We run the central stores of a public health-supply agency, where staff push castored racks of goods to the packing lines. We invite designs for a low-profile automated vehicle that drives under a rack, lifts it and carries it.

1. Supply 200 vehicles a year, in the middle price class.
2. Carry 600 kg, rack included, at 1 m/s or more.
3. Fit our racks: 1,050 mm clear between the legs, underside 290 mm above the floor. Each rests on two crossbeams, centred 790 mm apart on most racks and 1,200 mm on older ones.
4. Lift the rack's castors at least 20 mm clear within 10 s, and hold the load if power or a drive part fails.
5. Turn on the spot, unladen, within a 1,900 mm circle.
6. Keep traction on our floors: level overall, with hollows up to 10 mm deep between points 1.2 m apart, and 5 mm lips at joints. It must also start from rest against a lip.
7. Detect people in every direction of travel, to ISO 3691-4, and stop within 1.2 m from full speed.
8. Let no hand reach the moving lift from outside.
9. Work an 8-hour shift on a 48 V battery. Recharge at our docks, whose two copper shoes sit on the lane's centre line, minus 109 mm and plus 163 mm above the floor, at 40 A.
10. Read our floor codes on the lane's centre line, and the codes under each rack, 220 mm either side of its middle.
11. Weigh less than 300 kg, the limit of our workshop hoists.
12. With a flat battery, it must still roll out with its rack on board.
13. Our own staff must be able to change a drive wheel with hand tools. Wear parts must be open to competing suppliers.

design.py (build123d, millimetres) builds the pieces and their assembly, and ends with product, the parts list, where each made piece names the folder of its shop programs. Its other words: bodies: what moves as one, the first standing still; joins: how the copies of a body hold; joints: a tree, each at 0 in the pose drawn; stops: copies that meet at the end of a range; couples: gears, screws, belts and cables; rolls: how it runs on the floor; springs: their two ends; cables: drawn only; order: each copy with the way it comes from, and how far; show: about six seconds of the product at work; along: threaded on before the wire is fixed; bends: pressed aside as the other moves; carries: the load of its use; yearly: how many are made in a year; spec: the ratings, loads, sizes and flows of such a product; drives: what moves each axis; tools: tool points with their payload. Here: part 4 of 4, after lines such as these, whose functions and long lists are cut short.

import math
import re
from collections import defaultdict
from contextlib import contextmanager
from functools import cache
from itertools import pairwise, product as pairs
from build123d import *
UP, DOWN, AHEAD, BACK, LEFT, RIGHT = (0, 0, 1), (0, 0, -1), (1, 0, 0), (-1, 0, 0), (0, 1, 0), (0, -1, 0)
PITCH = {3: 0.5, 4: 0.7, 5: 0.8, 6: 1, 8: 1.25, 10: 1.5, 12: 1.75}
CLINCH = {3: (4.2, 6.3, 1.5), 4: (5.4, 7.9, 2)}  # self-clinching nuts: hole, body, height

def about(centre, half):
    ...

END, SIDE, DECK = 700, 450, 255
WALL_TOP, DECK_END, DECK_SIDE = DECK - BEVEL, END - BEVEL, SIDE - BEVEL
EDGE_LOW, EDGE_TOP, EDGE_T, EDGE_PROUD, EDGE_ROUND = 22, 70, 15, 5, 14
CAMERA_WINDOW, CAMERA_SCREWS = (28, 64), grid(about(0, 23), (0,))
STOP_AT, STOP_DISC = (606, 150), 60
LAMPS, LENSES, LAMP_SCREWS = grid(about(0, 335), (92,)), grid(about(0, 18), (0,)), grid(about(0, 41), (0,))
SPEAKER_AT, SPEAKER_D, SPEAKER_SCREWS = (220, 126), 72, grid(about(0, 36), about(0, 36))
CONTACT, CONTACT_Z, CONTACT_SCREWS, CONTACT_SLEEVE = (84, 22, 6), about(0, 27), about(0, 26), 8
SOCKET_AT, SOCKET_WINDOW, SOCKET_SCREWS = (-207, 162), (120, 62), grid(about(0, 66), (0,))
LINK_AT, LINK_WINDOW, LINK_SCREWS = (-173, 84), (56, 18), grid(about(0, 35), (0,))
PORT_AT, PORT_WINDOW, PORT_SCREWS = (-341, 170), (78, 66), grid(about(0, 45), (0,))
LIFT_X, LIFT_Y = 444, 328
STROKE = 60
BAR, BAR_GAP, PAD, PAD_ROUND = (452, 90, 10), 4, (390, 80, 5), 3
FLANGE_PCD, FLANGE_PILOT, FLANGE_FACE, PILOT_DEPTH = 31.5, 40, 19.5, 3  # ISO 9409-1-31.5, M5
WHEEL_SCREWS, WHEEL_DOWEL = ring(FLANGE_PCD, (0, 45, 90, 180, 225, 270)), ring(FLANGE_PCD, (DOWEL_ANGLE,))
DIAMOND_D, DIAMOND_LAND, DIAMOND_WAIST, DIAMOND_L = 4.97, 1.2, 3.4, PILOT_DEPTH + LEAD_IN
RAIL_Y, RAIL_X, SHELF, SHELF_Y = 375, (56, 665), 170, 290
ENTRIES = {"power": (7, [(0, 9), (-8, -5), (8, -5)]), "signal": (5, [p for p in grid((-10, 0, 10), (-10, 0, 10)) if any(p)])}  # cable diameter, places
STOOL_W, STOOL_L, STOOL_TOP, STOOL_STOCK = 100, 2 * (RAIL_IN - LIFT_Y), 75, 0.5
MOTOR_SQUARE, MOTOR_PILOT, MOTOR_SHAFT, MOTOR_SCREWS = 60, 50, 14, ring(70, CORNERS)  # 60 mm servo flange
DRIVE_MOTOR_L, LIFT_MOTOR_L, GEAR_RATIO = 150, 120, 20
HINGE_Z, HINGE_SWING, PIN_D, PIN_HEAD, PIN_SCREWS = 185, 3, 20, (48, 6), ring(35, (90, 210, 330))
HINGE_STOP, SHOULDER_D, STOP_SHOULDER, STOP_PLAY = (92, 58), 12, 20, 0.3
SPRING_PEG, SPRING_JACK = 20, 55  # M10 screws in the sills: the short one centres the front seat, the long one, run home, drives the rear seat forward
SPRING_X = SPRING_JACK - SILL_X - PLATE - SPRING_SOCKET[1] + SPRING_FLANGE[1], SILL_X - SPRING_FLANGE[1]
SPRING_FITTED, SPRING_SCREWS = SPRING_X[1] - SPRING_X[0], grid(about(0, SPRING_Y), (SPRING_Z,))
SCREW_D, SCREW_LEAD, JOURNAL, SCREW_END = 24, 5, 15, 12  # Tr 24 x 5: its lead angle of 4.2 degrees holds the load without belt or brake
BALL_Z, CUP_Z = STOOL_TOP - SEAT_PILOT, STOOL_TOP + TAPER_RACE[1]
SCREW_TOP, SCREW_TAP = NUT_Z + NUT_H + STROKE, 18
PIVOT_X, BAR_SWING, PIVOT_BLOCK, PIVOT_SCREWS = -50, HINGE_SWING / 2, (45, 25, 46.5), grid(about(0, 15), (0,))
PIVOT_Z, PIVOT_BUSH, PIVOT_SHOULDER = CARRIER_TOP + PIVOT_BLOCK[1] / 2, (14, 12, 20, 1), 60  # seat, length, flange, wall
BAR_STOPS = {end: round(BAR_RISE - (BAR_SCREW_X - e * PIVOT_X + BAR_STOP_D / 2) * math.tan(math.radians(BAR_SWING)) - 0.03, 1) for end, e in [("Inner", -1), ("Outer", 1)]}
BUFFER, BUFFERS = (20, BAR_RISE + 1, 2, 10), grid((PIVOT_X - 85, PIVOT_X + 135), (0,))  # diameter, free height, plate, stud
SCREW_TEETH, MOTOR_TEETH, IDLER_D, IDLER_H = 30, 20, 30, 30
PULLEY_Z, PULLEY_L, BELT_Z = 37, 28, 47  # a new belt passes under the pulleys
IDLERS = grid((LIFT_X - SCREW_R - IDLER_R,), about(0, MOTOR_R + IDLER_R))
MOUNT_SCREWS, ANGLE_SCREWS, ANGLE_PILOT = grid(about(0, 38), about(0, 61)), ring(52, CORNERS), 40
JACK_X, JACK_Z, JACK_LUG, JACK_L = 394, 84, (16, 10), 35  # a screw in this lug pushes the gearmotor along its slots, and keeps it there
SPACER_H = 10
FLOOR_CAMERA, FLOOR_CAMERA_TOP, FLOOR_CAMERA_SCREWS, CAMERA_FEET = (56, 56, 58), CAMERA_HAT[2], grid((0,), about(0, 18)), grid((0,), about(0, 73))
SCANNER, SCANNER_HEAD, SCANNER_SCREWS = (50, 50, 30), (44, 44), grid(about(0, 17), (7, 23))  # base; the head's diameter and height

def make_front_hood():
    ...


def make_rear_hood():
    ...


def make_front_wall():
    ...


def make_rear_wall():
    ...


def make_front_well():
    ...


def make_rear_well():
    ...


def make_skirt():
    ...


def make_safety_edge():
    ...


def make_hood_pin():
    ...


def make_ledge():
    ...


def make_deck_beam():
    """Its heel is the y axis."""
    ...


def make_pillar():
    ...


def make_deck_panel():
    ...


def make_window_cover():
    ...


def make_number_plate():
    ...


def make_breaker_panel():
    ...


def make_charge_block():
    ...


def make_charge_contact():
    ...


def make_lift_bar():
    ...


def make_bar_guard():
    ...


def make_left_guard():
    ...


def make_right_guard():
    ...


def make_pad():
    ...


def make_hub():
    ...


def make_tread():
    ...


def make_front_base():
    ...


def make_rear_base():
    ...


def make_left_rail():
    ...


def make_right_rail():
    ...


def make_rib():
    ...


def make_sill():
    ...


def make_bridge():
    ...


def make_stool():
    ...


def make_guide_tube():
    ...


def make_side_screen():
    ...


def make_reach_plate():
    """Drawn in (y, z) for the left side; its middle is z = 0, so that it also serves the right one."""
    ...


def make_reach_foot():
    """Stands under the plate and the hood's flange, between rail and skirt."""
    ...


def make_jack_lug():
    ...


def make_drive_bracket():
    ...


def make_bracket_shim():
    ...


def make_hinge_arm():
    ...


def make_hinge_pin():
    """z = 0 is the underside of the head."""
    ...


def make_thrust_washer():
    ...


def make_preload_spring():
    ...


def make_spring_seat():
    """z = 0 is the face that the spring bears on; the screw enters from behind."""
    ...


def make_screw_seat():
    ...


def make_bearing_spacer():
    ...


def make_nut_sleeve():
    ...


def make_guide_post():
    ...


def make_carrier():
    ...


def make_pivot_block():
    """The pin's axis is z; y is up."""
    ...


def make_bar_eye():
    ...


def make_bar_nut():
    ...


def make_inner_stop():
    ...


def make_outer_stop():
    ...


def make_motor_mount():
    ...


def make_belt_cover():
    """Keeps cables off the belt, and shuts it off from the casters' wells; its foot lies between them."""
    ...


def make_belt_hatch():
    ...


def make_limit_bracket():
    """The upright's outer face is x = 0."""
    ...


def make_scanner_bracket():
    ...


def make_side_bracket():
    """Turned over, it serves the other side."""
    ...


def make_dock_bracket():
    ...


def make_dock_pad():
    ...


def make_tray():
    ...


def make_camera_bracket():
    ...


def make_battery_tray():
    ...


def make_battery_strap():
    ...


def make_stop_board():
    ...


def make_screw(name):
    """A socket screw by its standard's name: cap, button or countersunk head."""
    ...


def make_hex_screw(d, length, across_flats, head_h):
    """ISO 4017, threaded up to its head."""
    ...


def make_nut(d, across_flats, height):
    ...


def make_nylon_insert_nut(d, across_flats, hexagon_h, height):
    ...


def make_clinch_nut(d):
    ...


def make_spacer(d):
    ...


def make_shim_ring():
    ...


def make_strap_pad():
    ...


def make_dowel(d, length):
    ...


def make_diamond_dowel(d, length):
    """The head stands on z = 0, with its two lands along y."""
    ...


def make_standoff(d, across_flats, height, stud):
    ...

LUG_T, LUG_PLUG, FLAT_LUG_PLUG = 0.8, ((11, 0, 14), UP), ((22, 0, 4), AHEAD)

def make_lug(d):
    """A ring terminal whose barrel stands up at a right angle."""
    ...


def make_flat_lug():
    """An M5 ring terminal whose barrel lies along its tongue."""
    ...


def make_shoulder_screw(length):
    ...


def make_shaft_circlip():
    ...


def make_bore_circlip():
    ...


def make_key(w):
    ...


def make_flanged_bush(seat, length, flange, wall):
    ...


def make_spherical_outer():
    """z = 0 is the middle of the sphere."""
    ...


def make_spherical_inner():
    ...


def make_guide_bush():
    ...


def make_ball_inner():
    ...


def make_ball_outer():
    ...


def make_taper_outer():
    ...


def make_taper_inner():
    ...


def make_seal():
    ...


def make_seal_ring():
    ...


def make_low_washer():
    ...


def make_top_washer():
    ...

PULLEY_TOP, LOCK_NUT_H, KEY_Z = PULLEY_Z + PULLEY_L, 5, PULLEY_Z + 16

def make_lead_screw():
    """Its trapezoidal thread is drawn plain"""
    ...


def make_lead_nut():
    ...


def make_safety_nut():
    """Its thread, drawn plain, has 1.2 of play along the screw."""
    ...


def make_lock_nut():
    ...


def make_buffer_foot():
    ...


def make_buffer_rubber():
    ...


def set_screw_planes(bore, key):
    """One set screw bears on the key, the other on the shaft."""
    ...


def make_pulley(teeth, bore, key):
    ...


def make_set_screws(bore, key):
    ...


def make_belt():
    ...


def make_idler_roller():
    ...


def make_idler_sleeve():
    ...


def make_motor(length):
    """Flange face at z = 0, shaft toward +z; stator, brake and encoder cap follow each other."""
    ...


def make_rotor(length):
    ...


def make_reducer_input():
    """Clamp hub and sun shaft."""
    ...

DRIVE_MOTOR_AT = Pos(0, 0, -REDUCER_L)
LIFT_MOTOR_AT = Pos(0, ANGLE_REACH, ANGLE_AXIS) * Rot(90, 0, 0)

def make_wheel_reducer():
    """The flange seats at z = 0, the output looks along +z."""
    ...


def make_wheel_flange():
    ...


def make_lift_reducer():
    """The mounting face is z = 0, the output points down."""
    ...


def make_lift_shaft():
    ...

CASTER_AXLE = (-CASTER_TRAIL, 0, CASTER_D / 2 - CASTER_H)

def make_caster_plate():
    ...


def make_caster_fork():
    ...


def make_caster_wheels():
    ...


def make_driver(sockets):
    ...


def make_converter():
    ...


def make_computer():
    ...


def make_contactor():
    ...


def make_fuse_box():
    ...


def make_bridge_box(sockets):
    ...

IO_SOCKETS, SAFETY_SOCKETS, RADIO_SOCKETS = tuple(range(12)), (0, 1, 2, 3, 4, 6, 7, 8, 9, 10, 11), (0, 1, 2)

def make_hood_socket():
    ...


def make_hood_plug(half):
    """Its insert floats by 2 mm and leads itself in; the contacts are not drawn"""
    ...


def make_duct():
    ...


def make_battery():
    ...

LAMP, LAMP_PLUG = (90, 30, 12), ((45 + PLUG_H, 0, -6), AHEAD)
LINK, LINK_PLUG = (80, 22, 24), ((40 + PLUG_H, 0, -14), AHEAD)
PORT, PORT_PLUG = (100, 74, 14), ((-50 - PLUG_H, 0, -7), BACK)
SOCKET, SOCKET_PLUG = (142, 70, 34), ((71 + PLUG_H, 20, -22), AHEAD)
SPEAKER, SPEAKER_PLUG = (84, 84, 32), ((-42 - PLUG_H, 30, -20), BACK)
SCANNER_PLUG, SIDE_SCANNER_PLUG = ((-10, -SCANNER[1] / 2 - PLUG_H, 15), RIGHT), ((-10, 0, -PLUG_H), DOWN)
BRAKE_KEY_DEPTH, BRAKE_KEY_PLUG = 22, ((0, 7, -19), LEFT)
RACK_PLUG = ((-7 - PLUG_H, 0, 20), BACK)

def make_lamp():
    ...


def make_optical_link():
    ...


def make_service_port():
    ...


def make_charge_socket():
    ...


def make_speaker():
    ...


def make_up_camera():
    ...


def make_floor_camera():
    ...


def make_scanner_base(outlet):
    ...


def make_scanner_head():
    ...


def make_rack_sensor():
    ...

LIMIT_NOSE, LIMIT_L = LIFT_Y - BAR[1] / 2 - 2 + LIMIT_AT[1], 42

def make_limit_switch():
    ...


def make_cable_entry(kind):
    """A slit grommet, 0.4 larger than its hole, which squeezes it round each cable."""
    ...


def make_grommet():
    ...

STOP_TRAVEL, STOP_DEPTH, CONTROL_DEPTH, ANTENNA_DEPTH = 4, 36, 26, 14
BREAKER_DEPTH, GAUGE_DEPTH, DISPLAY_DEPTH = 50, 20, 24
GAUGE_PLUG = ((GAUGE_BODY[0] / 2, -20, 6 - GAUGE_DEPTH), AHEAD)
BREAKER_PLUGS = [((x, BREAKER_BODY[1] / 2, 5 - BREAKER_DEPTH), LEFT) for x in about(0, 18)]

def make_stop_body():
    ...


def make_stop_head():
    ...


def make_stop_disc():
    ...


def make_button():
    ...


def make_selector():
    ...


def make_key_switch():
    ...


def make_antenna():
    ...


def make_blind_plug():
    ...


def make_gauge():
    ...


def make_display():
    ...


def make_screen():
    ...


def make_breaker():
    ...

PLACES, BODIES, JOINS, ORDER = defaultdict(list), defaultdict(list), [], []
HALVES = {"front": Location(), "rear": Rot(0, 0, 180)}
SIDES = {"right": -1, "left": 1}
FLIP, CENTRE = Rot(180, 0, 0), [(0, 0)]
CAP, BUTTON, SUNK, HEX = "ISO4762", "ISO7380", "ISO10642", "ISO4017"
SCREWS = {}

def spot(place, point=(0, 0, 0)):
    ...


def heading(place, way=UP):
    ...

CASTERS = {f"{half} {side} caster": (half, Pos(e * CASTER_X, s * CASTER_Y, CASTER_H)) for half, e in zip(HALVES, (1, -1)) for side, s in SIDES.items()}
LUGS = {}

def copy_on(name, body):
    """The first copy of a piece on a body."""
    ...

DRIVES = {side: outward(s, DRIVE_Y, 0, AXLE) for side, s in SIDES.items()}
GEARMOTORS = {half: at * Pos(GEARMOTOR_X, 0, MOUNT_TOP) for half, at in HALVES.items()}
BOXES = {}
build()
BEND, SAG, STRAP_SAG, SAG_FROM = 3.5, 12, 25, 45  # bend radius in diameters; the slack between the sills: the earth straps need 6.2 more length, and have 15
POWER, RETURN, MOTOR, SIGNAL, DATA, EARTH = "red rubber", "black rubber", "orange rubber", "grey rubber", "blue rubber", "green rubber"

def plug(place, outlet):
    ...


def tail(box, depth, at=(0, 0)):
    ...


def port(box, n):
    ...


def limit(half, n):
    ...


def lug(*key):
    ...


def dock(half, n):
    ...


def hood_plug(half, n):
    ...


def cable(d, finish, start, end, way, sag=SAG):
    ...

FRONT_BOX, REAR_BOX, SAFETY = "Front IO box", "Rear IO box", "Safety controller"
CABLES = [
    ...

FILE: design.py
    cable(3, SIGNAL, port(FRONT_BOX, 2), limit("front", 1), "z170 x542 z105 y-125 x z"),
    cable(3, SIGNAL, port(FRONT_BOX, 4), plug(BOXES["Rack sensor"], RACK_PLUG), "z170 x537y-75 z100 y-135 x160 z185 y-246 y-254z y"),
    cable(5, SIGNAL, port(REAR_BOX, 3), dock("rear", 8), "z175 x z125 y"),
    cable(3, SIGNAL, port(REAR_BOX, 1), limit("rear", 0), "z170 x-505 z105 y140 x z"),
    cable(3, SIGNAL, port(REAR_BOX, 2), limit("rear", 1), "z170 y30 x-495 z105 y135 x z"),
    # earth straps
    cable(4, EARTH, lug("front", "right"), lug("rear", "left"), "", STRAP_SAG),
    cable(4, EARTH, lug("front", "left"), lug("rear", "right"), "", STRAP_SAG),
    cable(4, EARTH, lug("front", "frame"), dock("front", 10), "xz115 y"),
    cable(4, EARTH, lug("rear", "frame"), dock("rear", 9), "xz120 y"),
    # in the front hood
    cable(5, SIGNAL, hood_plug("front", 7), tail("Stop button", STOP_DEPTH), "x600 y190 xz155 y155 z182 yz192"),
    cable(4, DATA, hood_plug("front", 13), tail("Display", DISPLAY_DEPTH, (30, -28)), "y x"),
    cable(3, DATA, hood_plug("front", 8), plug(BOXES["Gauge"], GAUGE_PLUG), "y-90 x510z y"),
    cable(3, SIGNAL, hood_plug("front", 9), tail("Selector 1", CONTROL_DEPTH), "y x"),
    cable(3, SIGNAL, hood_plug("front", 10), tail("Selector 2", CONTROL_DEPTH), "y z190 x"),
    cable(3, SIGNAL, hood_plug("front", 11), tail("Selector 3", CONTROL_DEPTH), "y x"),
    cable(3, SIGNAL, hood_plug("front", 12), tail("Push button 1", CONTROL_DEPTH), "y-95 xz190 y"),
    cable(3, SIGNAL, hood_plug("front", 5), tail("Push button 2", CONTROL_DEPTH), "x y"),
    cable(3, RETURN, hood_plug("front", 6), tail("Antenna 1", ANTENNA_DEPTH), "x z190 y"),
    cable(3, RETURN, hood_plug("front", 4), tail("Antenna 2", ANTENNA_DEPTH), "x z185 y"),
    cable(3, SIGNAL, hood_plug("front", 3), plug(BOXES["Speaker"], SPEAKER_PLUG), "x y15 z"),
    cable(3, SIGNAL, hood_plug("front", 1), plug(BOXES["front right lamp"], LAMP_PLUG), "x z"),
    cable(3, SIGNAL, hood_plug("front", 2), plug(BOXES["front left lamp"], LAMP_PLUG), "x y265 z"),
    cable(4, EARTH, hood_plug("front", 0), lug("front", "hood"), "x560 y-215 z245 x385 y270 x175 y415 x z"),
    # in the rear hood
    cable(7, POWER, hood_plug("rear", 11), plug(BOXES["Breaker"], BREAKER_PLUGS[0]), "y-92 xy-74"),
    cable(7, POWER, hood_plug("rear", 13), plug(BOXES["Breaker"], BREAKER_PLUGS[1]), "y-87 xy-51"),
    cable(6, POWER, hood_plug("rear", 7), plug(LUGS["plus"], FLAT_LUG_PLUG), "x-560 x-593z x"),
    cable(6, RETURN, hood_plug("rear", 5), plug(LUGS["minus"], FLAT_LUG_PLUG), "x-690 y-70 z160 xz148 z"),
    cable(8, RETURN, hood_plug("rear", 6), plug(BOXES["Charge socket"], SOCKET_PLUG), "x-561 x-591z x"),
    cable(5, DATA, hood_plug("rear", 4), plug(BOXES["Service port"], PORT_PLUG), "x y425 z"),
    cable(3, SIGNAL, hood_plug("rear", 12), plug(BOXES["Key switch"], BRAKE_KEY_PLUG), "y-60 x-645 y240 x y"),
    cable(3, SIGNAL, hood_plug("rear", 3), plug(BOXES["Optical link"], LINK_PLUG), "x z170 y70 z"),
    cable(3, SIGNAL, hood_plug("rear", 2), plug(BOXES["rear right lamp"], LAMP_PLUG), "x-695 y130 z100 xy211 y263z"),
    cable(3, SIGNAL, hood_plug("rear", 1), plug(BOXES["rear left lamp"], LAMP_PLUG), "x y-265 z"),
    cable(4, EARTH, hood_plug("rear", 0), lug("rear", "hood"), "x-560 y-240z250 x-180 y-415 x z"),
]


if __name__ == "__main__":
    assembly = Compound(children=[
        PLACES["Front base"][0] * make_front_base(),  # Front base-1
        *[place * make_sill() for place in PLACES["Sill"]],  # Sill
        *[place * make_jack_lug() for place in PLACES["Jack lug"]],  # Jack lug
        *[place * make_stool() for place in PLACES["Stool"]],  # Stool
        *[place * make_rib() for place in PLACES["Rib"]],  # Rib
        *[place * make_right_rail() for place in PLACES["Right rail"]],  # Right rail
        *[place * make_side_screen() for place in PLACES["Side screen"]],  # Side screen
        *[place * make_reach_foot() for place in PLACES["Reach foot"]],  # Reach foot
        *[place * make_reach_plate() for place in PLACES["Reach plate"]],  # Reach plate
        *[place * make_belt_hatch() for place in PLACES["Belt hatch"]],  # Belt hatch
        *[place * make_bridge() for place in PLACES["Bridge"]],  # Bridge
        *[place * make_left_rail() for place in PLACES["Left rail"]],  # Left rail
        *[place * make_guide_tube() for place in PLACES["Guide tube"]],  # Guide tube
        *[place * make_skirt() for place in PLACES["Skirt"]],  # Skirt
        *[place * make_caster_plate() for place in PLACES["Caster plate"]],  # Caster plate
        *[place * make_caster_fork() for place in PLACES["Caster fork"]],  # Caster fork
        *[place * make_caster_wheels() for place in PLACES["Caster wheels"]],  # Caster wheels
        *[place * make_nylon_insert_nut(8, 13, 6.8, 9.2) for place in PLACES["Nut M8"]],  # Nut M8
        *[place * make_safety_edge() for place in PLACES["Safety edge"]],  # Safety edge
        *[place * make_scanner_bracket() for place in PLACES["Scanner bracket"]],  # Scanner bracket
        *[place * make_scanner_base(SCANNER_PLUG) for place in PLACES["Scanner base"]],  # Scanner base
        *[place * make_scanner_head() for place in PLACES["Scanner head"]],  # Scanner head
        *[place * make_side_bracket() for place in PLACES["Side bracket"]],  # Side bracket
        *[place * make_spacer(10) for place in PLACES["Bracket spacer"]],  # Bracket spacer
        *[place * make_scanner_base(SIDE_SCANNER_PLUG) for place in PLACES["Side scanner base"]],  # Side scanner base
        *[place * make_scanner_head() for place in PLACES["Side scanner head"]],  # Side scanner head
        *[place * make_grommet() for place in PLACES["Grommet"]],  # Grommet
        *[place * make_cable_entry("power") for place in PLACES["Power cable entry"]],  # Power cable entry
        *[place * make_cable_entry("signal") for place in PLACES["Signal cable entry"]],  # Signal cable entry
        *[place * make_lug(5) for place in PLACES["Ring terminal M5"]],  # Ring terminal M5
        *[place * make_drive_bracket() for place in PLACES["Drive bracket"]],  # Drive bracket
        *[place * make_dowel(8, 16) for place in PLACES["Dowel 8x16"]],  # Dowel 8x16
        *[place * make_bracket_shim() for place in PLACES["Bracket shim"]],  # Bracket shim
        *[place * make_wheel_reducer() for place in PLACES["Wheel reducer"]],  # Wheel reducer
        *[place * make_wheel_flange() for place in PLACES["Wheel flange"]],  # Wheel flange
        *[place * make_reducer_input() for place in PLACES["Wheel reducer input"]],  # Wheel reducer input
        *[place * make_motor(DRIVE_MOTOR_L) for place in PLACES["Drive motor"]],  # Drive motor
        *[place * make_rotor(DRIVE_MOTOR_L) for place in PLACES["Drive rotor"]],  # Drive rotor
        *[place * make_diamond_dowel(5, 10) for place in PLACES["Dowel 5x10"]],  # Dowel 5x10
        *[place * make_hub() for place in PLACES["Hub"]],  # Hub
        *[place * make_tread() for place in PLACES["Tread"]],  # Tread
        *[place * make_idler_sleeve() for place in PLACES["Idler sleeve"]],  # Idler sleeve
        *[place * make_idler_roller() for place in PLACES["Idler roller"]],  # Idler roller
        *[place * make_belt_cover() for place in PLACES["Belt cover"]],  # Belt cover
        *[place * make_duct() for place in PLACES["Cable duct"]],  # Cable duct
        *[place * make_nut_sleeve() for place in PLACES["Nut sleeve"]],  # Nut sleeve
        *[place * make_lead_screw() for place in PLACES["Lead screw"]],  # Lead screw
        *[place * make_lead_nut() for place in PLACES["Lead nut"]],  # Lead nut
        *[place * make_safety_nut() for place in PLACES["Safety nut"]],  # Safety nut
        *[place * make_top_washer() for place in PLACES["Top washer"]],  # Top washer
        *[place * make_low_washer() for place in PLACES["Low washer"]],  # Low washer
        *[place * make_seal_ring() for place in PLACES["Seal ring"]],  # Seal ring
        *[place * make_screw_seat() for place in PLACES["Screw seat"]],  # Screw seat
        *[place * make_ball_outer() for place in PLACES["Ball bearing outer ring"]],  # Ball bearing outer ring
        *[place * make_ball_inner() for place in PLACES["Ball bearing inner ring"]],  # Ball bearing inner ring
        *[place * make_bearing_spacer() for place in PLACES["Bearing spacer"]],  # Bearing spacer
        *[place * make_taper_outer() for place in PLACES["Taper bearing outer ring"]],  # Taper bearing outer ring
        *[place * make_taper_inner() for place in PLACES["Taper bearing inner ring"]],  # Taper bearing inner ring
        *[place * make_seal() for place in PLACES["Shaft seal"]],  # Shaft seal
        *[place * make_lock_nut() for place in PLACES["Screw lock nut"]],  # Screw lock nut
        *[place * make_key(4) for place in PLACES["Key 4x4"]],  # Key 4x4
        *[place * make_pulley(SCREW_TEETH, SCREW_END, 4) for place in PLACES["Pulley 30"]],  # Pulley 30
        *[place * make_set_screws(SCREW_END, 4) for place in PLACES["Set screws 30"]],  # Set screws 30
        *[place * make_motor_mount() for place in PLACES["Motor mount"]],  # Motor mount
        *[place * make_lift_reducer() for place in PLACES["Lift reducer"]],  # Lift reducer
        *[place * make_lift_shaft() for place in PLACES["Lift reducer output"]],  # Lift reducer output
        *[place * make_reducer_input() for place in PLACES["Lift reducer input"]],  # Lift reducer input
        *[place * make_key(5) for place in PLACES["Key 5x5"]],  # Key 5x5
        *[place * make_pulley(MOTOR_TEETH, MOTOR_SHAFT, 5) for place in PLACES["Pulley 20"]],  # Pulley 20
        *[place * make_set_screws(MOTOR_SHAFT, 5) for place in PLACES["Set screws 20"]],  # Set screws 20
        *[place * make_motor(LIFT_MOTOR_L) for place in PLACES["Lift motor"]],  # Lift motor
        *[place * make_rotor(LIFT_MOTOR_L) for place in PLACES["Lift rotor"]],  # Lift rotor
        *[place * make_belt() for place in PLACES["Belt"]],  # Belt
        *[place * make_nut(6, 10, 5.2) for place in PLACES["Jack nut"]],  # Jack nut
        *[place * make_limit_bracket() for place in PLACES["Limit bracket"]],  # Limit bracket
        *[place * make_limit_switch() for place in PLACES["Limit switch"]],  # Limit switch
        *[place * make_nut(12, 15, 2.5) for place in PLACES["Lock nut M12"]],  # Lock nut M12
        *[place * make_guide_bush() for place in PLACES["Guide bush"]],  # Guide bush
        *[place * make_guide_post() for place in PLACES["Guide post"]],  # Guide post
        *[place * make_shaft_circlip() for place in PLACES["Shaft circlip"]],  # Shaft circlip
        *[place * make_carrier() for place in PLACES["Carrier"]],  # Carrier
        *[place * make_pivot_block() for place in PLACES["Pivot block"]],  # Pivot block
        *[place * make_flanged_bush(*PIVOT_BUSH) for place in PLACES["Pivot bush"]],  # Pivot bush
        *[place * make_buffer_foot() for place in PLACES["Buffer foot"]],  # Buffer foot
        *[place * make_buffer_rubber() for place in PLACES["Buffer rubber"]],  # Buffer rubber
        *[place * make_pillar() for place in PLACES["Pillar"]],  # Pillar
        *[place * make_hood_pin() for place in PLACES["Hood pin"]],  # Hood pin
        *[place * make_dock_bracket() for place in PLACES["Dock bracket"]],  # Dock bracket
        PLACES["Front hood socket"][0] * make_hood_socket(),  # Front hood socket-1
        PLACES["Rear hood socket"][0] * make_hood_socket(),  # Rear hood socket-1
        PLACES["Camera bracket"][0] * make_camera_bracket(),  # Camera bracket-1
        PLACES["Floor camera"][0] * make_floor_camera(),  # Floor camera-1
        *[place * make_spacer(10) for place in PLACES["Tray spacer"]],  # Tray spacer
        PLACES["Tray"][0] * make_tray(),  # Tray-1
        *[place * make_standoff(3, 5.5, SPACER_H, 6) for place in PLACES["Standoff M3"]],  # Standoff M3
        PLACES["Stop board"][0] * make_stop_board(),  # Stop board-1
        *[place * make_driver(6) for place in PLACES["Servo driver"]],  # Servo driver
        *[place * make_driver(5) for place in PLACES["Lift driver"]],  # Lift driver
        PLACES["Converter"][0] * make_converter(),  # Converter-1
        PLACES["Computer"][0] * make_computer(),  # Computer-1
        PLACES["Contactor"][0] * make_contactor(),  # Contactor-1
        PLACES["Fuse box"][0] * make_fuse_box(),  # Fuse box-1
        PLACES["Front IO box"][0] * make_bridge_box(IO_SOCKETS),  # Front IO box-1
        PLACES["Safety controller"][0] * make_bridge_box(SAFETY_SOCKETS),  # Safety controller-1
        PLACES["Radio"][0] * make_bridge_box(RADIO_SOCKETS),  # Radio-1
        PLACES["Rack sensor"][0] * make_rack_sensor(),  # Rack sensor-1
        PLACES["Rear base"][0] * make_rear_base(),  # Rear base-1
        PLACES["Battery tray"][0] * make_battery_tray(),  # Battery tray-1
        *[place * make_hinge_arm() for place in PLACES["Hinge arm"]],  # Hinge arm
        *[place * make_spherical_outer() for place in PLACES["Hinge bearing outer ring"]],  # Hinge bearing outer ring
        *[place * make_spherical_inner() for place in PLACES["Hinge bearing inner ring"]],  # Hinge bearing inner ring
        *[place * make_bore_circlip() for place in PLACES["Bore circlip"]],  # Bore circlip
        *[place * make_spring_seat() for place in PLACES["Spring seat"]],  # Spring seat
        *[place * make_preload_spring() for place in PLACES["Preload spring"]],  # Preload spring
        PLACES["Battery"][0] * make_battery(),  # Battery-1
        *[place * make_battery_strap() for place in PLACES["Battery strap"]],  # Battery strap
        *[place * make_strap_pad() for place in PLACES["Strap pad"]],  # Strap pad
        PLACES["Rear IO box"][0] * make_bridge_box(IO_SOCKETS),  # Rear IO box-1
        *[place * make_thrust_washer() for place in PLACES["Thrust washer"]],  # Thrust washer
        *[place * make_hinge_pin() for place in PLACES["Hinge pin"]],  # Hinge pin
        PLACES["Shim ring"][0] * make_shim_ring(),  # Shim ring-1
        *[place * make_shoulder_screw(STOP_SHOULDER) for place in PLACES["Shoulder screw"]],  # Shoulder screw
        PLACES["Front hood"][0] * make_front_hood(),  # Front hood-1
        *[place * make_clinch_nut(4) for place in PLACES["Clinch nut M4"]],  # Clinch nut M4
        *[place * make_deck_beam() for place in PLACES["Deck beam"]],  # Deck beam
        *[place * make_ledge() for place in PLACES["Ledge"]],  # Ledge
        *[place * make_dock_pad() for place in PLACES["Dock pad"]],  # Dock pad
        PLACES["Front hood plug"][0] * make_hood_plug("front"),  # Front hood plug-1
        PLACES["Rear hood plug"][0] * make_hood_plug("rear"),  # Rear hood plug-1
        PLACES["Front well"][0] * make_front_well(),  # Front well-1
        *[place * make_clinch_nut(3) for place in PLACES["Clinch nut M3"]],  # Clinch nut M3
        PLACES["Front wall"][0] * make_front_wall(),  # Front wall-1
        *[place * make_lug(4) for place in PLACES["Ring terminal M4"]],  # Ring terminal M4
        *[place * make_nylon_insert_nut(4, 7, 3.2, 5) for place in PLACES["Nut M4"]],  # Nut M4
        *[place * make_lamp() for place in PLACES["Lamp"]],  # Lamp
        PLACES["Speaker"][0] * make_speaker(),  # Speaker-1
        PLACES["Stop disc"][0] * make_stop_disc(),  # Stop disc-1
        PLACES["Stop button"][0] * make_stop_body(),  # Stop button-1
        PLACES["Stop head"][0] * make_stop_head(),  # Stop head-1
        PLACES["Lock nut M22"][0] * make_nut(22, 26, 2.5),  # Lock nut M22-1
        *[place * make_button() for place in PLACES["Push button"]],  # Push button
        *[place * make_nut(19, 22, 2.5) for place in PLACES["Lock nut M19"]],  # Lock nut M19
        *[place * make_selector() for place in PLACES["Selector"]],  # Selector
        *[place * make_nut(16, 19, 2.5) for place in PLACES["Lock nut M16"]],  # Lock nut M16
        *[place * make_antenna() for place in PLACES["Antenna"]],  # Antenna
        PLACES["Battery gauge"][0] * make_gauge(),  # Battery gauge-1
        PLACES["Display"][0] * make_display(),  # Display-1
        PLACES["Screen"][0] * make_screen(),  # Screen-1
        *[place * make_number_plate() for place in PLACES["Number plate"]],  # Number plate
        *[place * make_lift_bar() for place in PLACES["Lift bar"]],  # Lift bar
        *[place * make_bar_guard() for place in PLACES["Bar guard"]],  # Bar guard
        *[place * make_left_guard() for place in PLACES["Left guard"]],  # Left guard
        *[place * make_right_guard() for place in PLACES["Right guard"]],  # Right guard

        *[place * make_bar_eye() for place in PLACES["Bar eye"]],  # Bar eye
        *[place * make_bar_nut() for place in PLACES["Bar nut"]],  # Bar nut
        *[place * make_inner_stop() for place in PLACES["Inner stop"]],  # Inner stop
        *[place * make_outer_stop() for place in PLACES["Outer stop"]],  # Outer stop
        *[place * make_shoulder_screw(PIVOT_SHOULDER) for place in PLACES["Pivot screw"]],  # Pivot screw
        *[place * make_pad() for place in PLACES["Pad"]],  # Pad
        *[place * make_deck_panel() for place in PLACES["Deck panel"]],  # Deck panel
        *[place * make_up_camera() for place in PLACES["Rack camera"]],  # Rack camera
        PLACES["Rear hood"][0] * make_rear_hood(),  # Rear hood-1
        PLACES["Rear well"][0] * make_rear_well(),  # Rear well-1
        PLACES["Rear wall"][0] * make_rear_wall(),  # Rear wall-1
        PLACES["Charge socket"][0] * make_charge_socket(),  # Charge socket-1
        PLACES["Optical link"][0] * make_optical_link(),  # Optical link-1
        PLACES["Service port"][0] * make_service_port(),  # Service port-1
        PLACES["Key switch"][0] * make_key_switch(),  # Key switch-1
        PLACES["Charge block"][0] * make_charge_block(),  # Charge block-1
        *[place * make_charge_contact() for place in PLACES["Charge contact"]],  # Charge contact
        *[place * make_spacer(CONTACT_SLEEVE) for place in PLACES["Contact sleeve"]],  # Contact sleeve
        *[place * make_flat_lug() for place in PLACES["Flat ring terminal"]],  # Flat ring terminal
        *[place * make_nylon_insert_nut(5, 8, 4.7, 6.2) for place in PLACES["Nut M5"]],  # Nut M5
        *[place * make_blind_plug() for place in PLACES["Blind plug"]],  # Blind plug
        PLACES["Breaker panel"][0] * make_breaker_panel(),  # Breaker panel-1
        PLACES["Breaker"][0] * make_breaker(),  # Breaker-1
        *[place * make_window_cover() for place in PLACES["Window cover"]],  # Window cover
        *[place * make_screw("ISO7380 M3x8") for place in PLACES["Button screw M3x8"]],  # Button screw M3x8
        *[place * make_screw("ISO7380 M3x10") for place in PLACES["Button screw M3x10"]],  # Button screw M3x10
        *[place * make_screw("ISO7380 M4x8") for place in PLACES["Button screw M4x8"]],  # Button screw M4x8
        *[place * make_screw("ISO7380 M4x10") for place in PLACES["Button screw M4x10"]],  # Button screw M4x10
        *[place * make_screw("ISO4762 M4x8") for place in PLACES["Cap screw M4x8"]],  # Cap screw M4x8
        *[place * make_screw("ISO4762 M4x12") for place in PLACES["Cap screw M4x12"]],  # Cap screw M4x12
        *[place * make_screw("ISO4762 M4x10") for place in PLACES["Cap screw M4x10"]],  # Cap screw M4x10
        *[place * make_screw("ISO4762 M5x6") for place in PLACES["Cap screw M5x6"]],  # Cap screw M5x6
        *[place * make_screw("ISO4762 M5x8") for place in PLACES["Cap screw M5x8"]],  # Cap screw M5x8
        *[place * make_screw("ISO4762 M5x10") for place in PLACES["Cap screw M5x10"]],  # Cap screw M5x10
        *[place * make_screw("ISO4762 M5x12") for place in PLACES["Cap screw M5x12"]],  # Cap screw M5x12
        *[place * make_screw("ISO4762 M5x16") for place in PLACES["Cap screw M5x16"]],  # Cap screw M5x16
        *[place * make_screw("ISO4762 M5x20") for place in PLACES["Cap screw M5x20"]],  # Cap screw M5x20
        *[place * make_screw("ISO4762 M5x25") for place in PLACES["Cap screw M5x25"]],  # Cap screw M5x25
        *[place * make_screw("ISO4762 M5x35") for place in PLACES["Cap screw M5x35"]],  # Cap screw M5x35
        *[place * make_screw("ISO4762 M5x50") for place in PLACES["Cap screw M5x50"]],  # Cap screw M5x50
        *[place * make_screw("ISO4762 M6x25") for place in PLACES["Cap screw M6x25"]],  # Cap screw M6x25
        *[place * make_screw("ISO4762 M6x40") for place in PLACES["Cap screw M6x40"]],  # Cap screw M6x40
        *[place * make_hex_screw(6, JACK_L, 10, 4) for place in PLACES["Hex screw M6x35"]],  # Hex screw M6x35
        *[place * make_hex_screw(10, SPRING_JACK, 16, 6.4) for place in PLACES["Hex screw M10x55"]],  # Hex screw M10x55
        *[place * make_screw("ISO4762 M8x25") for place in PLACES["Cap screw M8x25"]],  # Cap screw M8x25
        *[place * make_screw("ISO4762 M10x20") for place in PLACES["Cap screw M10x20"]],  # Cap screw M10x20
        *[place * make_screw("ISO4762 M12x30") for place in PLACES["Cap screw M12x30"]],  # Cap screw M12x30
        *[place * make_screw("ISO10642 M3x8") for place in PLACES["Countersunk screw M3x8"]],  # Countersunk screw M3x8
        *[place * make_screw("ISO10642 M4x10") for place in PLACES["Countersunk screw M4x10"]],  # Countersunk screw M4x10
        *[place * make_screw("ISO10642 M5x16") for place in PLACES["Countersunk screw M5x16"]],  # Countersunk screw M5x16
        *[place * make_screw("ISO10642 M5x25") for place in PLACES["Countersunk screw M5x25"]],  # Countersunk screw M5x25
        *[place * make_screw("ISO10642 M6x20") for place in PLACES["Countersunk screw M6x20"]],  # Countersunk screw M6x20
        *[place * make_screw("ISO10642 M8x20") for place in PLACES["Countersunk screw M8x20"]],  # Countersunk screw M8x20
    ])


# ---------------------------------------------------------------- the product

S235, S355, DC01, C45 = "mild steel S235", "structural steel S355", "steel DC01", "steel C45"
ALU_BAR, ALU_SHEET = "aluminium 6061-T6", "aluminium 5052-H32"
WHITE, BLACK, ZINC = "#eeeef4 paint", "black paint", "zinc steel"


def made(names, material, finish, **more):
    return {name: {"folder": name.lower().replace(" ", "_"), "material": material, "finish": finish, **more} for name in names.split(", ")}


def bought(title, material, finish, grams, *threads, **more):
    return {"bought": title, "material": material, "finish": finish, "grams": grams, **({"threads": sum(threads, [])} if threads else {}), **more}


def thread(d, points, z0, z1, male=False, pitch=None, frame=Location()):
    return [{"male": male, "d": d, "pitch": pitch or PITCH[d], "from": spot(frame, (x, y, z0)), "to": spot(frame, (x, y, z1))} for x, y in points]


def set_screw_threads(bore, key, male):
    return [t for plane in set_screw_planes(bore, key) for t in thread(5, CENTRE, 0, 5 if male else 9, male, frame=Location(plane))]


def panel_thread(d):
    return thread(d, CENTRE, 0, -12, True, 1)


WHEEL_REDUCER = "planetary reducer size 64, 20:1, 44 Nm, 70 Nm peak, output ISO 9409-1-31.5, 4 kN radial"
LIFT_REDUCER = "right-angle planetary reducer size 60, 20:1, 40 Nm, keyed 14 mm shaft"
DRIVE_MOTOR = "servo motor 48 V 400 W, 1.27 Nm, 3000 rpm, with spring brake 24 V and 17-bit safety encoder"
LIFT_MOTOR = "servo motor 48 V 200 W, 0.64 Nm at 5 A, 3000 rpm, with spring brake 24 V and absolute encoder"
LEAD_SCREW = "trapezoidal lead screw Tr 24 x 5, rolled C45, with greased bronze flange nut 35 long, 8 kN, and bronze safety nut 16 long with 1.2 mm of thread play, ends and nuts machined to order"
CASTER = "twin-wheel swivel castor 80 mm, polyurethane, 250 kg, plate 100 x 80"
TAPER = "taper roller bearing 30302, 15 x 42 x 14.25"
IDLER = "smooth belt idler 30 x 19, bore 5, with sealed bearings"
BUFFER_MOUNT = "rubber buffer stop 20 x 30 M6, 30 N/mm, one stud 10 mm"
STOP_BUTTON = "emergency stop button 22 mm, 40 mm head, three break contacts 24 V 3 A"
END_SCANNER, SIDE_SCANNER = (f"safety laser scanner 24 V 6 W, 270 degrees, 4 m, 80 ms, switched fields, plug {where}" for where in ("at the side", "underneath"))
SCANNER_THREADS = thread(4, SCANNER_SCREWS, 0, 10, frame=Location(Plane.YZ.offset(-SCANNER[0] / 2)))
SPHERICAL = "spherical plain bearing GE 20 UK, 20 x 35 x 16, steel on PTFE, 31 kN"
TOUCH_PANEL = "touch display 4.3 inch 24 V 4 W"
IO_BOX = bought("CANopen I/O box 24 V, 12 ports", "aluminium", "grey plastic", 300)
PULLEYS = {teeth: f"timing pulley HTD 5M, {teeth} teeth, 15 mm belt, bore {bore}, keyway" for teeth, bore in [(SCREW_TEETH, SCREW_END), (MOTOR_TEETH, MOTOR_SHAFT)]}

PIECES = {
    **made("Front hood, Rear hood, Front wall, Rear wall, Front well, Rear well, Window cover, Reach plate", DC01, WHITE),
    **made("Ledge, Deck beam, Dock pad, Bar guard, Left guard, Right guard", S235, WHITE),
    **made("Deck panel", ALU_SHEET, "#d5dcf2 paint"),
    **made("Number plate", "ABS", "#c9ccd8 plastic"),
    **made("Breaker panel", "ABS", "white plastic"),
    **made("Charge block", "acetal (POM)", "white plastic"),
    **made("Charge contact", "copper", "copper"),
    **made("Lift bar, Bar eye, Bar nut", S355, WHITE),
    **made("Pad", "rubber NBR", "#2a2a30 rubber"),  # 70 Shore A
    **made("Hub, Nut sleeve, Pillar, Pivot block", ALU_BAR, "aluminium"),
    **made("Tread", "rubber PU", "#d9a514 plastic"),  # polyurethane of 93 Shore A, cured on the hub
    **made("Front base, Rear base, Left rail, Right rail, Rib, Sill, Guide tube, Jack lug, Carrier", S355, BLACK),
    **made("Drive bracket, Hinge arm", S355, "blackened steel"),
    **made("Bracket shim, Inner stop, Outer stop, Hood pin", S235, "blackened steel"),
    **made("Hinge pin", C45, "ground steel"),
    **made("Guide post", "hardened shaft steel", "ground steel"),
    **made("Screw seat, Bearing spacer, Thrust washer, Spring seat", C45, "blackened steel"),
    **made("Preload spring", "spring steel", BLACK),
    **made("Bridge, Stool, Skirt, Motor mount, Limit bracket, Dock bracket, Camera bracket, Battery strap, Battery tray, Side screen, Reach foot, Belt hatch, Scanner bracket", S235, BLACK),
    **made("Tray, Belt cover, Side bracket", ALU_SHEET, "aluminium"),
    **made("Stop board", "FR4", "green plastic"),
    **{name: {"bought": standard, "finish": "blackened steel" if standard.startswith(CAP) else ZINC} for name, standard in SCREWS.items()},
    "Cap screw M5x50": {"bought": "ISO4762 M5x50", "finish": ZINC},
    **{f"Nut M{d}": {"bought": f"ISO10511 M{d}"} for d in (4, 5, 8)},
    "Dowel 5x10": bought(f"diamond locating pin 5 x 10, hardened, shank 5 m6, head {DIAMOND_D} x {DIAMOND_L}", "steel", "ground steel", 1.3),
    "Dowel 8x16": {"bought": "ISO2338 8x16"},
    "Jack nut": {"bought": "ISO4032 M6"},
    "Low washer": {"bought": "ISO7089 M16"},
    **{f"Lock nut M{d}": bought(f"hex lock nut M{d}x1, {flats} across flats, 2.5 high", "brass", "nickel", round(d / 7), thread(d, CENTRE, 0, 2.5, pitch=1)) for d, flats in [(12, 15), (16, 19), (19, 22), (22, 26)]},
    **{f"Ring terminal M{d}": bought(f"right-angle crimp ring terminal M{d}, 10 mm2", "copper", "tin", 2) for d in (4, 5)},
    "Flat ring terminal": bought("crimp ring terminal M5, 10 mm2", "copper", "tin", 2),
    **{f"Key {w}x{w}": bought(f"parallel key DIN6885 A {w} x {w} x 20, steel C45", C45, "steel", w - 1) for w in (4, 5)},
    **{f"Clinch nut M{d}": {"bought": f"CLINCH M{d}"} for d in CLINCH},
    **{f"{kind.title()} cable entry": bought(f"slit rubber grommet with strain relief for a 46 mm hole, 5 mm panel, {len(places)} cables of {d} mm", "rubber", "black rubber", 20) for kind, (d, places) in ENTRIES.items()},
    "Standoff M3": bought("male-female hexagon standoff M3 x 10 + 6", "brass", "nickel", 2, thread(3, CENTRE, 0, -6, True), thread(3, CENTRE, SPACER_H, 1.5)),
    **{name: bought("aluminium round spacer M5 x 10, plain, outside 10", "aluminium", "aluminium", 1.5) for name in ("Tray spacer", "Bracket spacer")},
    "Grommet": bought("slit rubber grommet with strain relief for a 20 mm hole, 5 mm panel, one cable of 5 mm", "rubber", "black rubber", 4),
    "Contact sleeve": bought("brass round spacer M5 x 10, plain, outside 8", "brass", "tin", 2.4),
    "Shim ring": bought("shim ring 20 x 28 x 1, steel, DIN 988", "steel", "steel", 2.4),
    "Strap pad": {"bought": "FOOT 12x4"},
    "Buffer foot": bought(BUFFER_MOUNT, "zinc steel", ZINC, 7, thread(6, CENTRE, 0, -BUFFER[3], True)),
    "Buffer rubber": bought(BUFFER_MOUNT, "rubber, 45 shore a", "black rubber", 9),
    "Shoulder screw": bought("shoulder screw 12 x 20, M10, ISO 7379, 12.9", "steel", "blackened steel", 44, thread(10, CENTRE, 0, -16, True)),
    "Pivot screw": bought("shoulder screw 12 x 60, M10, ISO 7379, 12.9", "steel", "blackened steel", 80, thread(10, CENTRE, 0, -16, True)),
    "Shaft circlip": bought("shaft circlip DIN 471 20 x 1.2, groove 19 x 1.3", "spring steel", "blackened steel", 1.3, flexible=True),
    "Bore circlip": bought("bore circlip DIN 472 35 x 1.5, groove 37 x 1.6", "spring steel", "blackened steel", 3.3, flexible=True),
    "Hinge bearing outer ring": bought(SPHERICAL, "steel and PTFE", "steel", 32),
    "Hinge bearing inner ring": bought(SPHERICAL, "bearing steel 100Cr6", "ground steel", 34),
    "Pivot bush": bought("flanged composite bush 12 x 14 x 12, flange 20", "steel, bronze and PTFE", "bronze", 5),
    "Wheel reducer": bought(WHEEL_REDUCER, "steel", "dark grey paint", 1100, thread(5, MOTOR_SCREWS, 0, 12, frame=DRIVE_MOTOR_AT)),
    "Wheel flange": bought(WHEEL_REDUCER, "steel", "steel", 300, thread(5, WHEEL_SCREWS, FLANGE_FACE, FLANGE_FACE - 11)),
    "Wheel reducer input": bought(WHEEL_REDUCER, "steel", "steel", 150),
    "Drive motor": bought(DRIVE_MOTOR, "aluminium", "black paint", 1400),
    "Drive rotor": bought(DRIVE_MOTOR, "steel", "steel", 450),
    "Lift reducer": bought(LIFT_REDUCER, "steel", "dark grey paint", 1600, thread(5, MOTOR_SCREWS, 0, 12, frame=LIFT_MOTOR_AT), thread(5, ANGLE_SCREWS, 0, 10)),
    "Lift reducer output": bought(LIFT_REDUCER, "steel", "steel", 150),
    "Lift reducer input": bought(LIFT_REDUCER, "steel", "steel", 150),
    "Lift motor": bought(LIFT_MOTOR, "aluminium", "black paint", 1050),
    "Lift rotor": bought(LIFT_MOTOR, "steel", "steel", 300),
    "Lead screw": bought(LEAD_SCREW, C45, "steel", 420, thread(JOURNAL, CENTRE, PULLEY_TOP, BALL_Z + 1, True, 1), thread(8, CENTRE, SCREW_TOP, SCREW_TOP - SCREW_TAP)),
    "Lead nut": bought(LEAD_SCREW, "phosphor bronze", "bronze", 263),
    "Safety nut": bought(LEAD_SCREW, "phosphor bronze", "bronze", 268),
    "Top washer": bought("countersunk shaft end washer 30 x 5 for M8", "steel", "blackened steel", 22),
    "Seal ring": bought("hardened and ground inner ring IR 17 x 22 x 13", "bearing steel 100Cr6", "ground steel", 15),
    "Screw lock nut": bought("slotted bearing lock nut M15x1, 25 x 5, self-locking", "steel", "blackened steel", 10, thread(JOURNAL, CENTRE, 0, -LOCK_NUT_H, pitch=1)),
    "Ball bearing outer ring": {"bought": "BEARING 6002"},
    "Ball bearing inner ring": {"bought": "BEARING 6002"},
    "Taper bearing outer ring": bought(TAPER, "bearing steel 100Cr6", "ground steel", 31),
    "Taper bearing inner ring": bought(TAPER, "bearing steel 100Cr6", "ground steel", 64),
    "Shaft seal": bought("rotary shaft seal 22 x 42 x 7, type A, nbr", "rubber NBR", "black rubber", 12),
    "Guide bush": bought("wrapped composite bush 25 x 28 x 25", "steel, bronze and PTFE", "bronze", 24),
    "Pulley 30": bought(PULLEYS[SCREW_TEETH], "aluminium", "aluminium", 95, set_screw_threads(SCREW_END, 4, False)),
    "Set screws 30": bought(PULLEYS[SCREW_TEETH], "steel", "blackened steel", 1, set_screw_threads(SCREW_END, 4, True)),
    "Pulley 20": bought(PULLEYS[MOTOR_TEETH], "aluminium", "aluminium", 40, set_screw_threads(MOTOR_SHAFT, 5, False)),
    "Set screws 20": bought(PULLEYS[MOTOR_TEETH], "steel", "blackened steel", 1, set_screw_threads(MOTOR_SHAFT, 5, True)),
    "Belt": bought("timing belt HTD 5M-1615-15", "rubber CR", "black rubber", 85),
    "Idler sleeve": bought(IDLER, "steel", "steel", 35),
    "Idler roller": bought(IDLER, "steel", "steel", 60),
    "Caster plate": bought(CASTER, "steel", ZINC, 550),
    "Caster fork": bought(CASTER, "steel", ZINC, 550),
    "Caster wheels": bought(CASTER, "polyurethane on aluminium", "dark grey plastic", 600),
    "Battery": bought("lithium iron phosphate battery 48 V 40 Ah with protection board, thermistors, fused charge switches and 80 A fuse", "steel case", "dark grey paint", 21000),
    "Breaker": bought("panel circuit breaker 63 A 80 V DC with guarded rocker", "plastic", "grey plastic", 250),
    "Fuse box": bought("fuse box 58 V with minus bar, two 25 A and three 10 A blade fuses, and a precharge resistor on its own 24 V relay", "plastic", "black plastic", 350),
    "Contactor": bought("DC contactor 100 A 72 V with mirror contact, coil 24 V 4 W", "plastic", "black plastic", 400),
    "Servo driver": bought("servo driver 48 V 15 A, 35 A peak, 24 V logic, with CANopen, halt input, two-channel safe torque off, encoder output, brake output and release input", "aluminium", "black plastic", 450),
    "Lift driver": bought("servo driver 48 V 5 A, 6 A peak, 24 V logic, with CANopen, halt input, two-channel safe torque off and brake output", "aluminium", "black plastic", 400),
    "Converter": bought("DC converter 48 V to 24 V 10 A, with output blocking diode", "aluminium", "aluminium", 550),
    "Computer": bought("fanless navigation computer 24 V 30 W with inertial unit", "aluminium", "aluminium", 1200),
    "Front IO box": IO_BOX,
    "Rear IO box": IO_BOX,
    "Safety controller": bought("safety controller 24 V 5 W, PL e, with test pulses, two encoder inputs and six self-tested 2 A outputs", "plastic", "yellow plastic", 300),
    "Safety edge": bought("pressure-sensitive safety edge 48 x 15, 24 V, 8k2 end resistor, mitred and cut to order", "rubber EPDM", "#8e1420 rubber", 1150),
    "Cable duct": bought("slotted wiring duct 60 x 40 with lid and adhesive back, 90 long", "PVC", "grey plastic", 40),
    **{f"{half.title()} hood {part}": bought(f"blind-mate docking connector {part}, metal shell, {contacts}", "aluminium", "grey paint", 330)
       for half, contacts in [("front", "earth, 40 x 5 A and 2 coax"), ("rear", "earth, 6 x 100 A and 32 x 5 A")] for part in ("socket", "plug")},
    "Radio": bought("radio client 24 V 6 W", "aluminium", "grey plastic", 300),
    "Scanner base": bought(END_SCANNER, "aluminium", "black plastic", 200, SCANNER_THREADS),
    "Scanner head": bought(END_SCANNER, "PC", "#b5541c plastic", 60),
    "Side scanner base": bought(SIDE_SCANNER, "aluminium", "black plastic", 200, SCANNER_THREADS),
    "Side scanner head": bought(SIDE_SCANNER, "PC", "black plastic", 60),
    "Floor camera": bought("code camera 24 V 4 W with ring light", "aluminium", "black plastic", 220, thread(4, FLOOR_CAMERA_SCREWS, 0, -9)),
    "Rack camera": bought("flat code camera 24 V 4 W with light", "aluminium", "black plastic", 160, thread(3, CAMERA_SCREWS, 0, -9)),
    "Rack sensor": bought("photoelectric sensor 24 V 30 mA", "plastic", "black plastic", 40),
    "Limit switch": bought("inductive proximity switch M12 24 V, 4 mm", "brass", "nickel", 25, thread(12, CENTRE, 0, 8 - LIMIT_L, True, 1)),
    "Lamp": bought("twin LED signal lamp 24 V 2 W, green", "PC", "#35d06a plastic", 45, thread(3, LAMP_SCREWS, 0, -9)),
    "Speaker": bought("voice sounder 24 V 5 W", "plastic", "black plastic", 200, thread(3, SPEAKER_SCREWS, 0, -9)),
    "Optical link": bought("optical data link 24 V 2 W", "plastic", "black plastic", 80, thread(3, LINK_SCREWS, 0, -9)),
    "Service port": bought("service socket panel, two RJ45, pendant, 24 V rescue input and a 16 mm switch hole", "plastic", "black plastic", 90, thread(3, PORT_SCREWS, 0, -9)),
    "Charge socket": bought("recessed charging socket 50 A 60 V", "plastic", "dark grey plastic", 220, thread(3, SOCKET_SCREWS, 0, -9)),
    "Stop button": bought(STOP_BUTTON, "plastic", "black plastic", 45, panel_thread(22)),
    "Stop head": bought(STOP_BUTTON, "plastic", "#e0301e plastic", 15),
    "Stop disc": bought("legend disc 60 mm for a stop button", "plastic", "#f0c020 plastic", 3),
    "Push button": bought("metal push button 19 mm 24 V 2 A", "stainless steel", "steel", 22, panel_thread(19)),
    "Selector": bought("selector switch 16 mm 24 V 1 A", "plastic", "#b9bcc8 plastic", 12, panel_thread(16)),
    "Key switch": bought("key switch 16 mm, spring return, two make contacts 24 V 2 A", "brass", "nickel", 25, panel_thread(16)),
    "Antenna": bought("stub antenna 2.4 and 5 GHz, M12", "plastic", "#b9bcc8 plastic", 15, panel_thread(12)),
    "Blind plug": bought("blind plug M12", "plastic", "#b9bcc8 plastic", 4, panel_thread(12)),
    "Battery gauge": bought("battery gauge 24 V 0.5 W", "plastic", "#b9bcc8 plastic", 50),
    "Display": bought(TOUCH_PANEL, "plastic", "#b9bcc8 plastic", 280),
    "Screen": bought(TOUCH_PANEL, "glass", "#5c6478 plastic", 20),
}


def hinge(name, on, place, **more):
    return {"name": name, "type": "hinge", "on": on, "moves": more.pop("moves", name), "at": spot(place), "axis": heading(place), **more}


def reduction(rotor, input_part, output, output_part):
    return {"follows": rotor, "drive": output, "ratio": GEAR_RATIO, "between": [copy_on(input_part, rotor), copy_on(output_part, output)], "unit": True}


ACROSS = Rot(-90, 0, 0)  # z along +y
# The floor moves the body hinge and the casters' swivels
JOINTS = [
    hinge("body hinge", "front", Pos(0, 0, HINGE_Z) * ACROSS, moves="rear", range=[-HINGE_SWING, HINGE_SWING], holds_by="load"),
    {"name": "stop button", "type": "slide", "on": "front", "moves": "stop head", "at": [*STOP_AT, WALL_TOP], "axis": DOWN, "range": [0, STOP_TRAVEL], "holds_by": ["Stop button-1", "Stop head-1"]},
]
STOPS = [{"joint": "body hinge", "at": end, "between": [copy_on("Left rail", "rear"), "Shoulder screw-1"]} for end in about(0, HINGE_SWING)]
# Wheels: 1.27 Nm x 20 at 92% gives 23 Nm; 3000 rpm / 20 on 150 mm gives 1.18 m/s. The preload springs add 730 N to their load, and leave 320 N on each empty pair of casters.
#   With the rack's cross members at 394 (over the bars' pins), 550, 600 or 639 (the pads' ends) the wheels bear 3770, 2240, 1740 or 1360 N.
#   At a friction of 0.6, less what the thrust through the hinge lifts off, they brake with 1890, 1120, 880 or 680 N; the safety stop asks 670 N of them at 845 kg.
#   Starting against a 5 mm lip, with the rack over the pins, asks 1270 N against a grip of 2310 N forward, and 1530 N (57 Nm a wheel) against 1760 N in reverse.
#   A rack that bears further out takes such a lip rolling: 0.3 m/s has 38 J, and the lip asks 18 J at most.
# Lifts: 3000 rpm / 20 x 20 / 30 on a 5 mm lead gives 8.3 mm/s. 0.64 Nm x 30 at 87%, on screws of 36%, gives 7600 N for a load of 3100 N,
#   and the driver's 6 A gives 9100 N, which the nuts' stops bear. The belt works at 300 N.
# The idlers run on the back of an open belt; "crossed" only gives them their sense of turn
COUPLES, MOTORS, BENDS = [], [], []
for side, place in DRIVES.items():
    wheel, rotor = f"{side} wheel", f"{side} rotor"
    JOINTS += [hinge(name, "front", Pos(spot(place)) * ACROSS) for name in (wheel, rotor)]
    COUPLES.append(reduction(rotor, "Wheel reducer input", wheel, "Wheel flange"))
    MOTORS.append({"joint": wheel, "by": [f"Drive motor-{len(MOTORS) + 1}", copy_on("Drive rotor", rotor)], "rated": 23, "peak": 60, "speed": 900, "brake": True})
for name, (half, place) in CASTERS.items():
    JOINTS += [hinge(f"{name} swivel", half, place, moves=f"{name} fork", holds_by="load"), hinge(name, f"{name} fork", place * Pos(CASTER_AXLE) * ACROSS)]
for half, at in HALVES.items():
    lift, pulley, rotor = (f"{half} {name}" for name in ("lift", "lift pulley", "lift rotor"))
    belt, master = copy_on("Belt", half), f"{half} right screw"
    JOINTS += [hinge(pulley, half, GEARMOTORS[half]), hinge(rotor, half, GEARMOTORS[half] * LIFT_MOTOR_AT)]
    for (side, s), idler_at in zip(SIDES.items(), IDLERS):  # the left carriage follows the right one by the belt
        screw, idler, carriage, bar = (f"{half} {side} {name}" for name in ("screw", "idler", "carriage", "bar"))
        slide, spindle, nut = lift if screw == master else f"{half} left lift", copy_on("Lead screw", screw), copy_on("Lead nut", carriage)
        foot = at * Pos(LIFT_X, s * LIFT_Y)
        JOINTS += [{"name": slide, "type": "slide", "on": half, "moves": carriage, "at": spot(foot, (0, 0, SHELF)), "axis": UP, "range": [0, STROKE]},
                   hinge(bar, carriage, foot * Pos(PIVOT_X, 0, PIVOT_Z) * ACROSS, range=[-BAR_SWING, BAR_SWING], holds_by="load"),
                   hinge(screw, half, foot * Pos(0, 0, STOOL_TOP)), hinge(idler, half, at * Pos(*idler_at, BELT_Z))]
        STOPS += [{"joint": slide, "at": end, "between": [copy_on(part, carriage), copy_on(washer, screw)]} for end, part, washer in [(0, "Safety nut", "Low washer"), (STROKE, "Lead nut", "Top washer")]]
        STOPS += [{"joint": bar, "at": swing, "between": [copy_on(f"{end} stop", bar), copy_on("Carrier", carriage)]} for end, swing in zip(BAR_STOPS, about(0, BAR_SWING))]
        BENDS += [[buffer, copy_on("Lift bar", bar)] for buffer in BODIES[carriage] if buffer.startswith("Buffer rubber")]
        if screw == master:
            COUPLES.append({"follows": screw, "drive": slide, "ratio": -360 / SCREW_LEAD, "between": [spindle, nut], "unit": True})
        else:
            COUPLES += [{"follows": screw, "drive": master, "between": [copy_on("Pulley 30", screw), copy_on("Pulley 30", master)], "belt": belt},
                        {"follows": slide, "drive": screw, "ratio": -SCREW_LEAD / 360, "between": [nut, spindle], "unit": True}]
        COUPLES.append({"follows": idler, "drive": screw, "between": [copy_on("Idler roller", idler), copy_on("Pulley 30", screw)], "belt": belt, "crossed": True})
    COUPLES += [{"follows": pulley, "drive": master, "between": [copy_on("Pulley 20", pulley), copy_on("Pulley 30", master)], "belt": belt},
                reduction(rotor, "Lift reducer input", pulley, "Lift reducer output")]
    MOTORS.append({"joint": lift, "by": [copy_on("Lift motor", half), copy_on("Lift rotor", rotor)], "rated": 7600, "peak": 9100, "speed": 8.3, "brake": True})

PAYLOAD = 600
PADS = [f"Pad-{k + 1}" for k in range(len(PLACES["Pad"]))]

product = {
    "name": "Low-profile rack-lifting AGV",
    "yearly": 200,
    "pieces": PIECES,
    "bodies": dict(BODIES),
    "joins": JOINS,
    "joints": JOINTS,
    "stops": STOPS,
    "couples": COUPLES,
    "bends": BENDS,
    "springs": [{"copy": f"Preload spring-{k}", "from": ["rear", [SPRING_X[0], y, z]], "to": ["front", [SPRING_X[1], y, z]]} for k, (y, z) in enumerate(SPRING_SCREWS, 1)],
    "drives": MOTORS,
    "rolls": {"along": AHEAD, "wheels": [[f"{side} wheel", copy_on("Tread", f"{side} wheel")] for side in SIDES] + [[name, copy_on("Caster wheels", name)] for name in CASTERS]},
    "tools": [{"on": pad, "at": spot(place, (PIVOT_X, 0, PAD[2])), "payload_kg": PAYLOAD / len(PADS)} for pad, place in zip(PADS, PLACES["Pad"])],
    "carries": [{"on": PADS, "newtons": round(PAYLOAD * 9.81)}],
    # Rails
    #   48 V, 63 A: battery (80 A fuse, protection board) > breaker > fuse box, in 10 mm2 single cores; minus goes straight to the box's bar.
    #   48 V drive bus, 50 A: fuse box > contactor (100 A) > fuse box > a 2 x 2.5 mm2 lead to each driver, fused at 25 A (wheels) or 10 A (lifts).
    #     A relay in the fuse box puts the precharge resistor across the contactor only for the second before it closes.
    #   24 V, 10 A: fuse box (10 A) > converter > stop board, which fuses the computer, both I/O boxes, the safety controller and the drivers' logic and brakes (3 A each).
    #     Only leads with the same pin-out (computer and I/O boxes) share a kind of plug on that board.
    #   Charging: the copper bars (40 A, 10 mm2) and the hand socket (20 A, 2 x 2.5 mm2) go to the battery's fused inputs, which are off until a charger is there.
    # Motors: one cable for the three phases (wheels 10 A, 30 A peak; lifts 5 A, 6 A peak) and the brake (24 V 0.3 A), one for the encoder
    #   Driver 1: right wheel. Driver 2: rear lift. Driver 3: front lift. Driver 4: left wheel. The drive bus chains board > drivers 4, 3, 2, 1 > computer.
    # Stop: the safety controller reads the stop button's two contacts, each on a test pulse of its own, both safety edges, all four scanners,
    #   push button 1 (reset), the contactor's mirror contact, the brake release line and both wheels' encoders, by which it switches the scanners' fields.
    #   On a stop it drops the halt line and the drivers ramp down by themselves, so that the rack stays upright. At standstill, or after 1.5 s (0.79 m/s2),
    #   it drops both torque-off lines and the contactor, and the brakes close; it does so at once if the speed leaves the ramp or passes its limit.
    #   It restarts only if the mirror contact has shut, and after the button or an edge only by the reset button.
    # Guarding: the end scanners see 108 degrees through their windows and the side scanners 145. Their fields meet within 0.6 m of each corner and so ring the vehicle.
    #   Travel, 1.18 m/s: 0.13 m of response and 0.89 m of ramp, in a field of 1.25 m.
    #   Turning on the spot (at the corners) and entering a rack, 0.3 m/s: 0.09 m, in a ring that leaves out only the rack's legs.
    #   Creep, 0.04 m/s: the only speed at which the edges guard alone. 2 mm to trip, 1.2 mm of response and 1 mm of ramp stay within their 5 mm.
    #   It holds for docking, wherever a field is cut back, and for 0.45 m after switching on or a broken field, which clears the corners inside the ring.
    # Recovery: the wheel brakes are released only through the controller's sixth output > the stop button's third contact > the key switch on the service port,
    #   which springs back and is reached with a rack on board. Its second contact asks for that output; the controller gives it from standstill,
    #   with the torque off, and drops it above 0.3 m/s. With a flat battery a pack on the service port feeds the 24 V rail (7.5 A), so the same chain holds.
    # Computer: floor camera, both rack cameras, radio with two antennas, display, gauge, battery data, service port, safety controller.
    # Front I/O box: two limit switches, rack sensor, push button 2, the three selectors, two lamps, sounder.
    # Rear I/O box: two limit switches, optical link, two lamps. There is no fan.
    # Power crosses the hinge through the right cable entries, signals through the left; straps bond both frames and, by their plugs, both hoods.
    # The cables are drawn one by one, without the ties that bundle them and hold them to pillars, ducts and tie holes, and without the slack under the deck panels
    "cables": CABLES,
    "order": ORDER,
    "show": [
        {"move": {"roll": 400}, "seconds": 1.5},
        {"move": {"front lift": STROKE, "rear lift": STROKE}, "seconds": 1.5},
        {"move": {"roll": 1000}, "seconds": 1.5},
        {"move": {"front lift": 0, "rear lift": 0}, "seconds": 1.5},
    ],
    "spec": {"size": [2 * (END + EDGE_PROUD), 2 * (SIDE + EDGE_PROUD), DECK + PAD[2]], "grams": 220000, "volts": 48, "run_hours": 8},
}
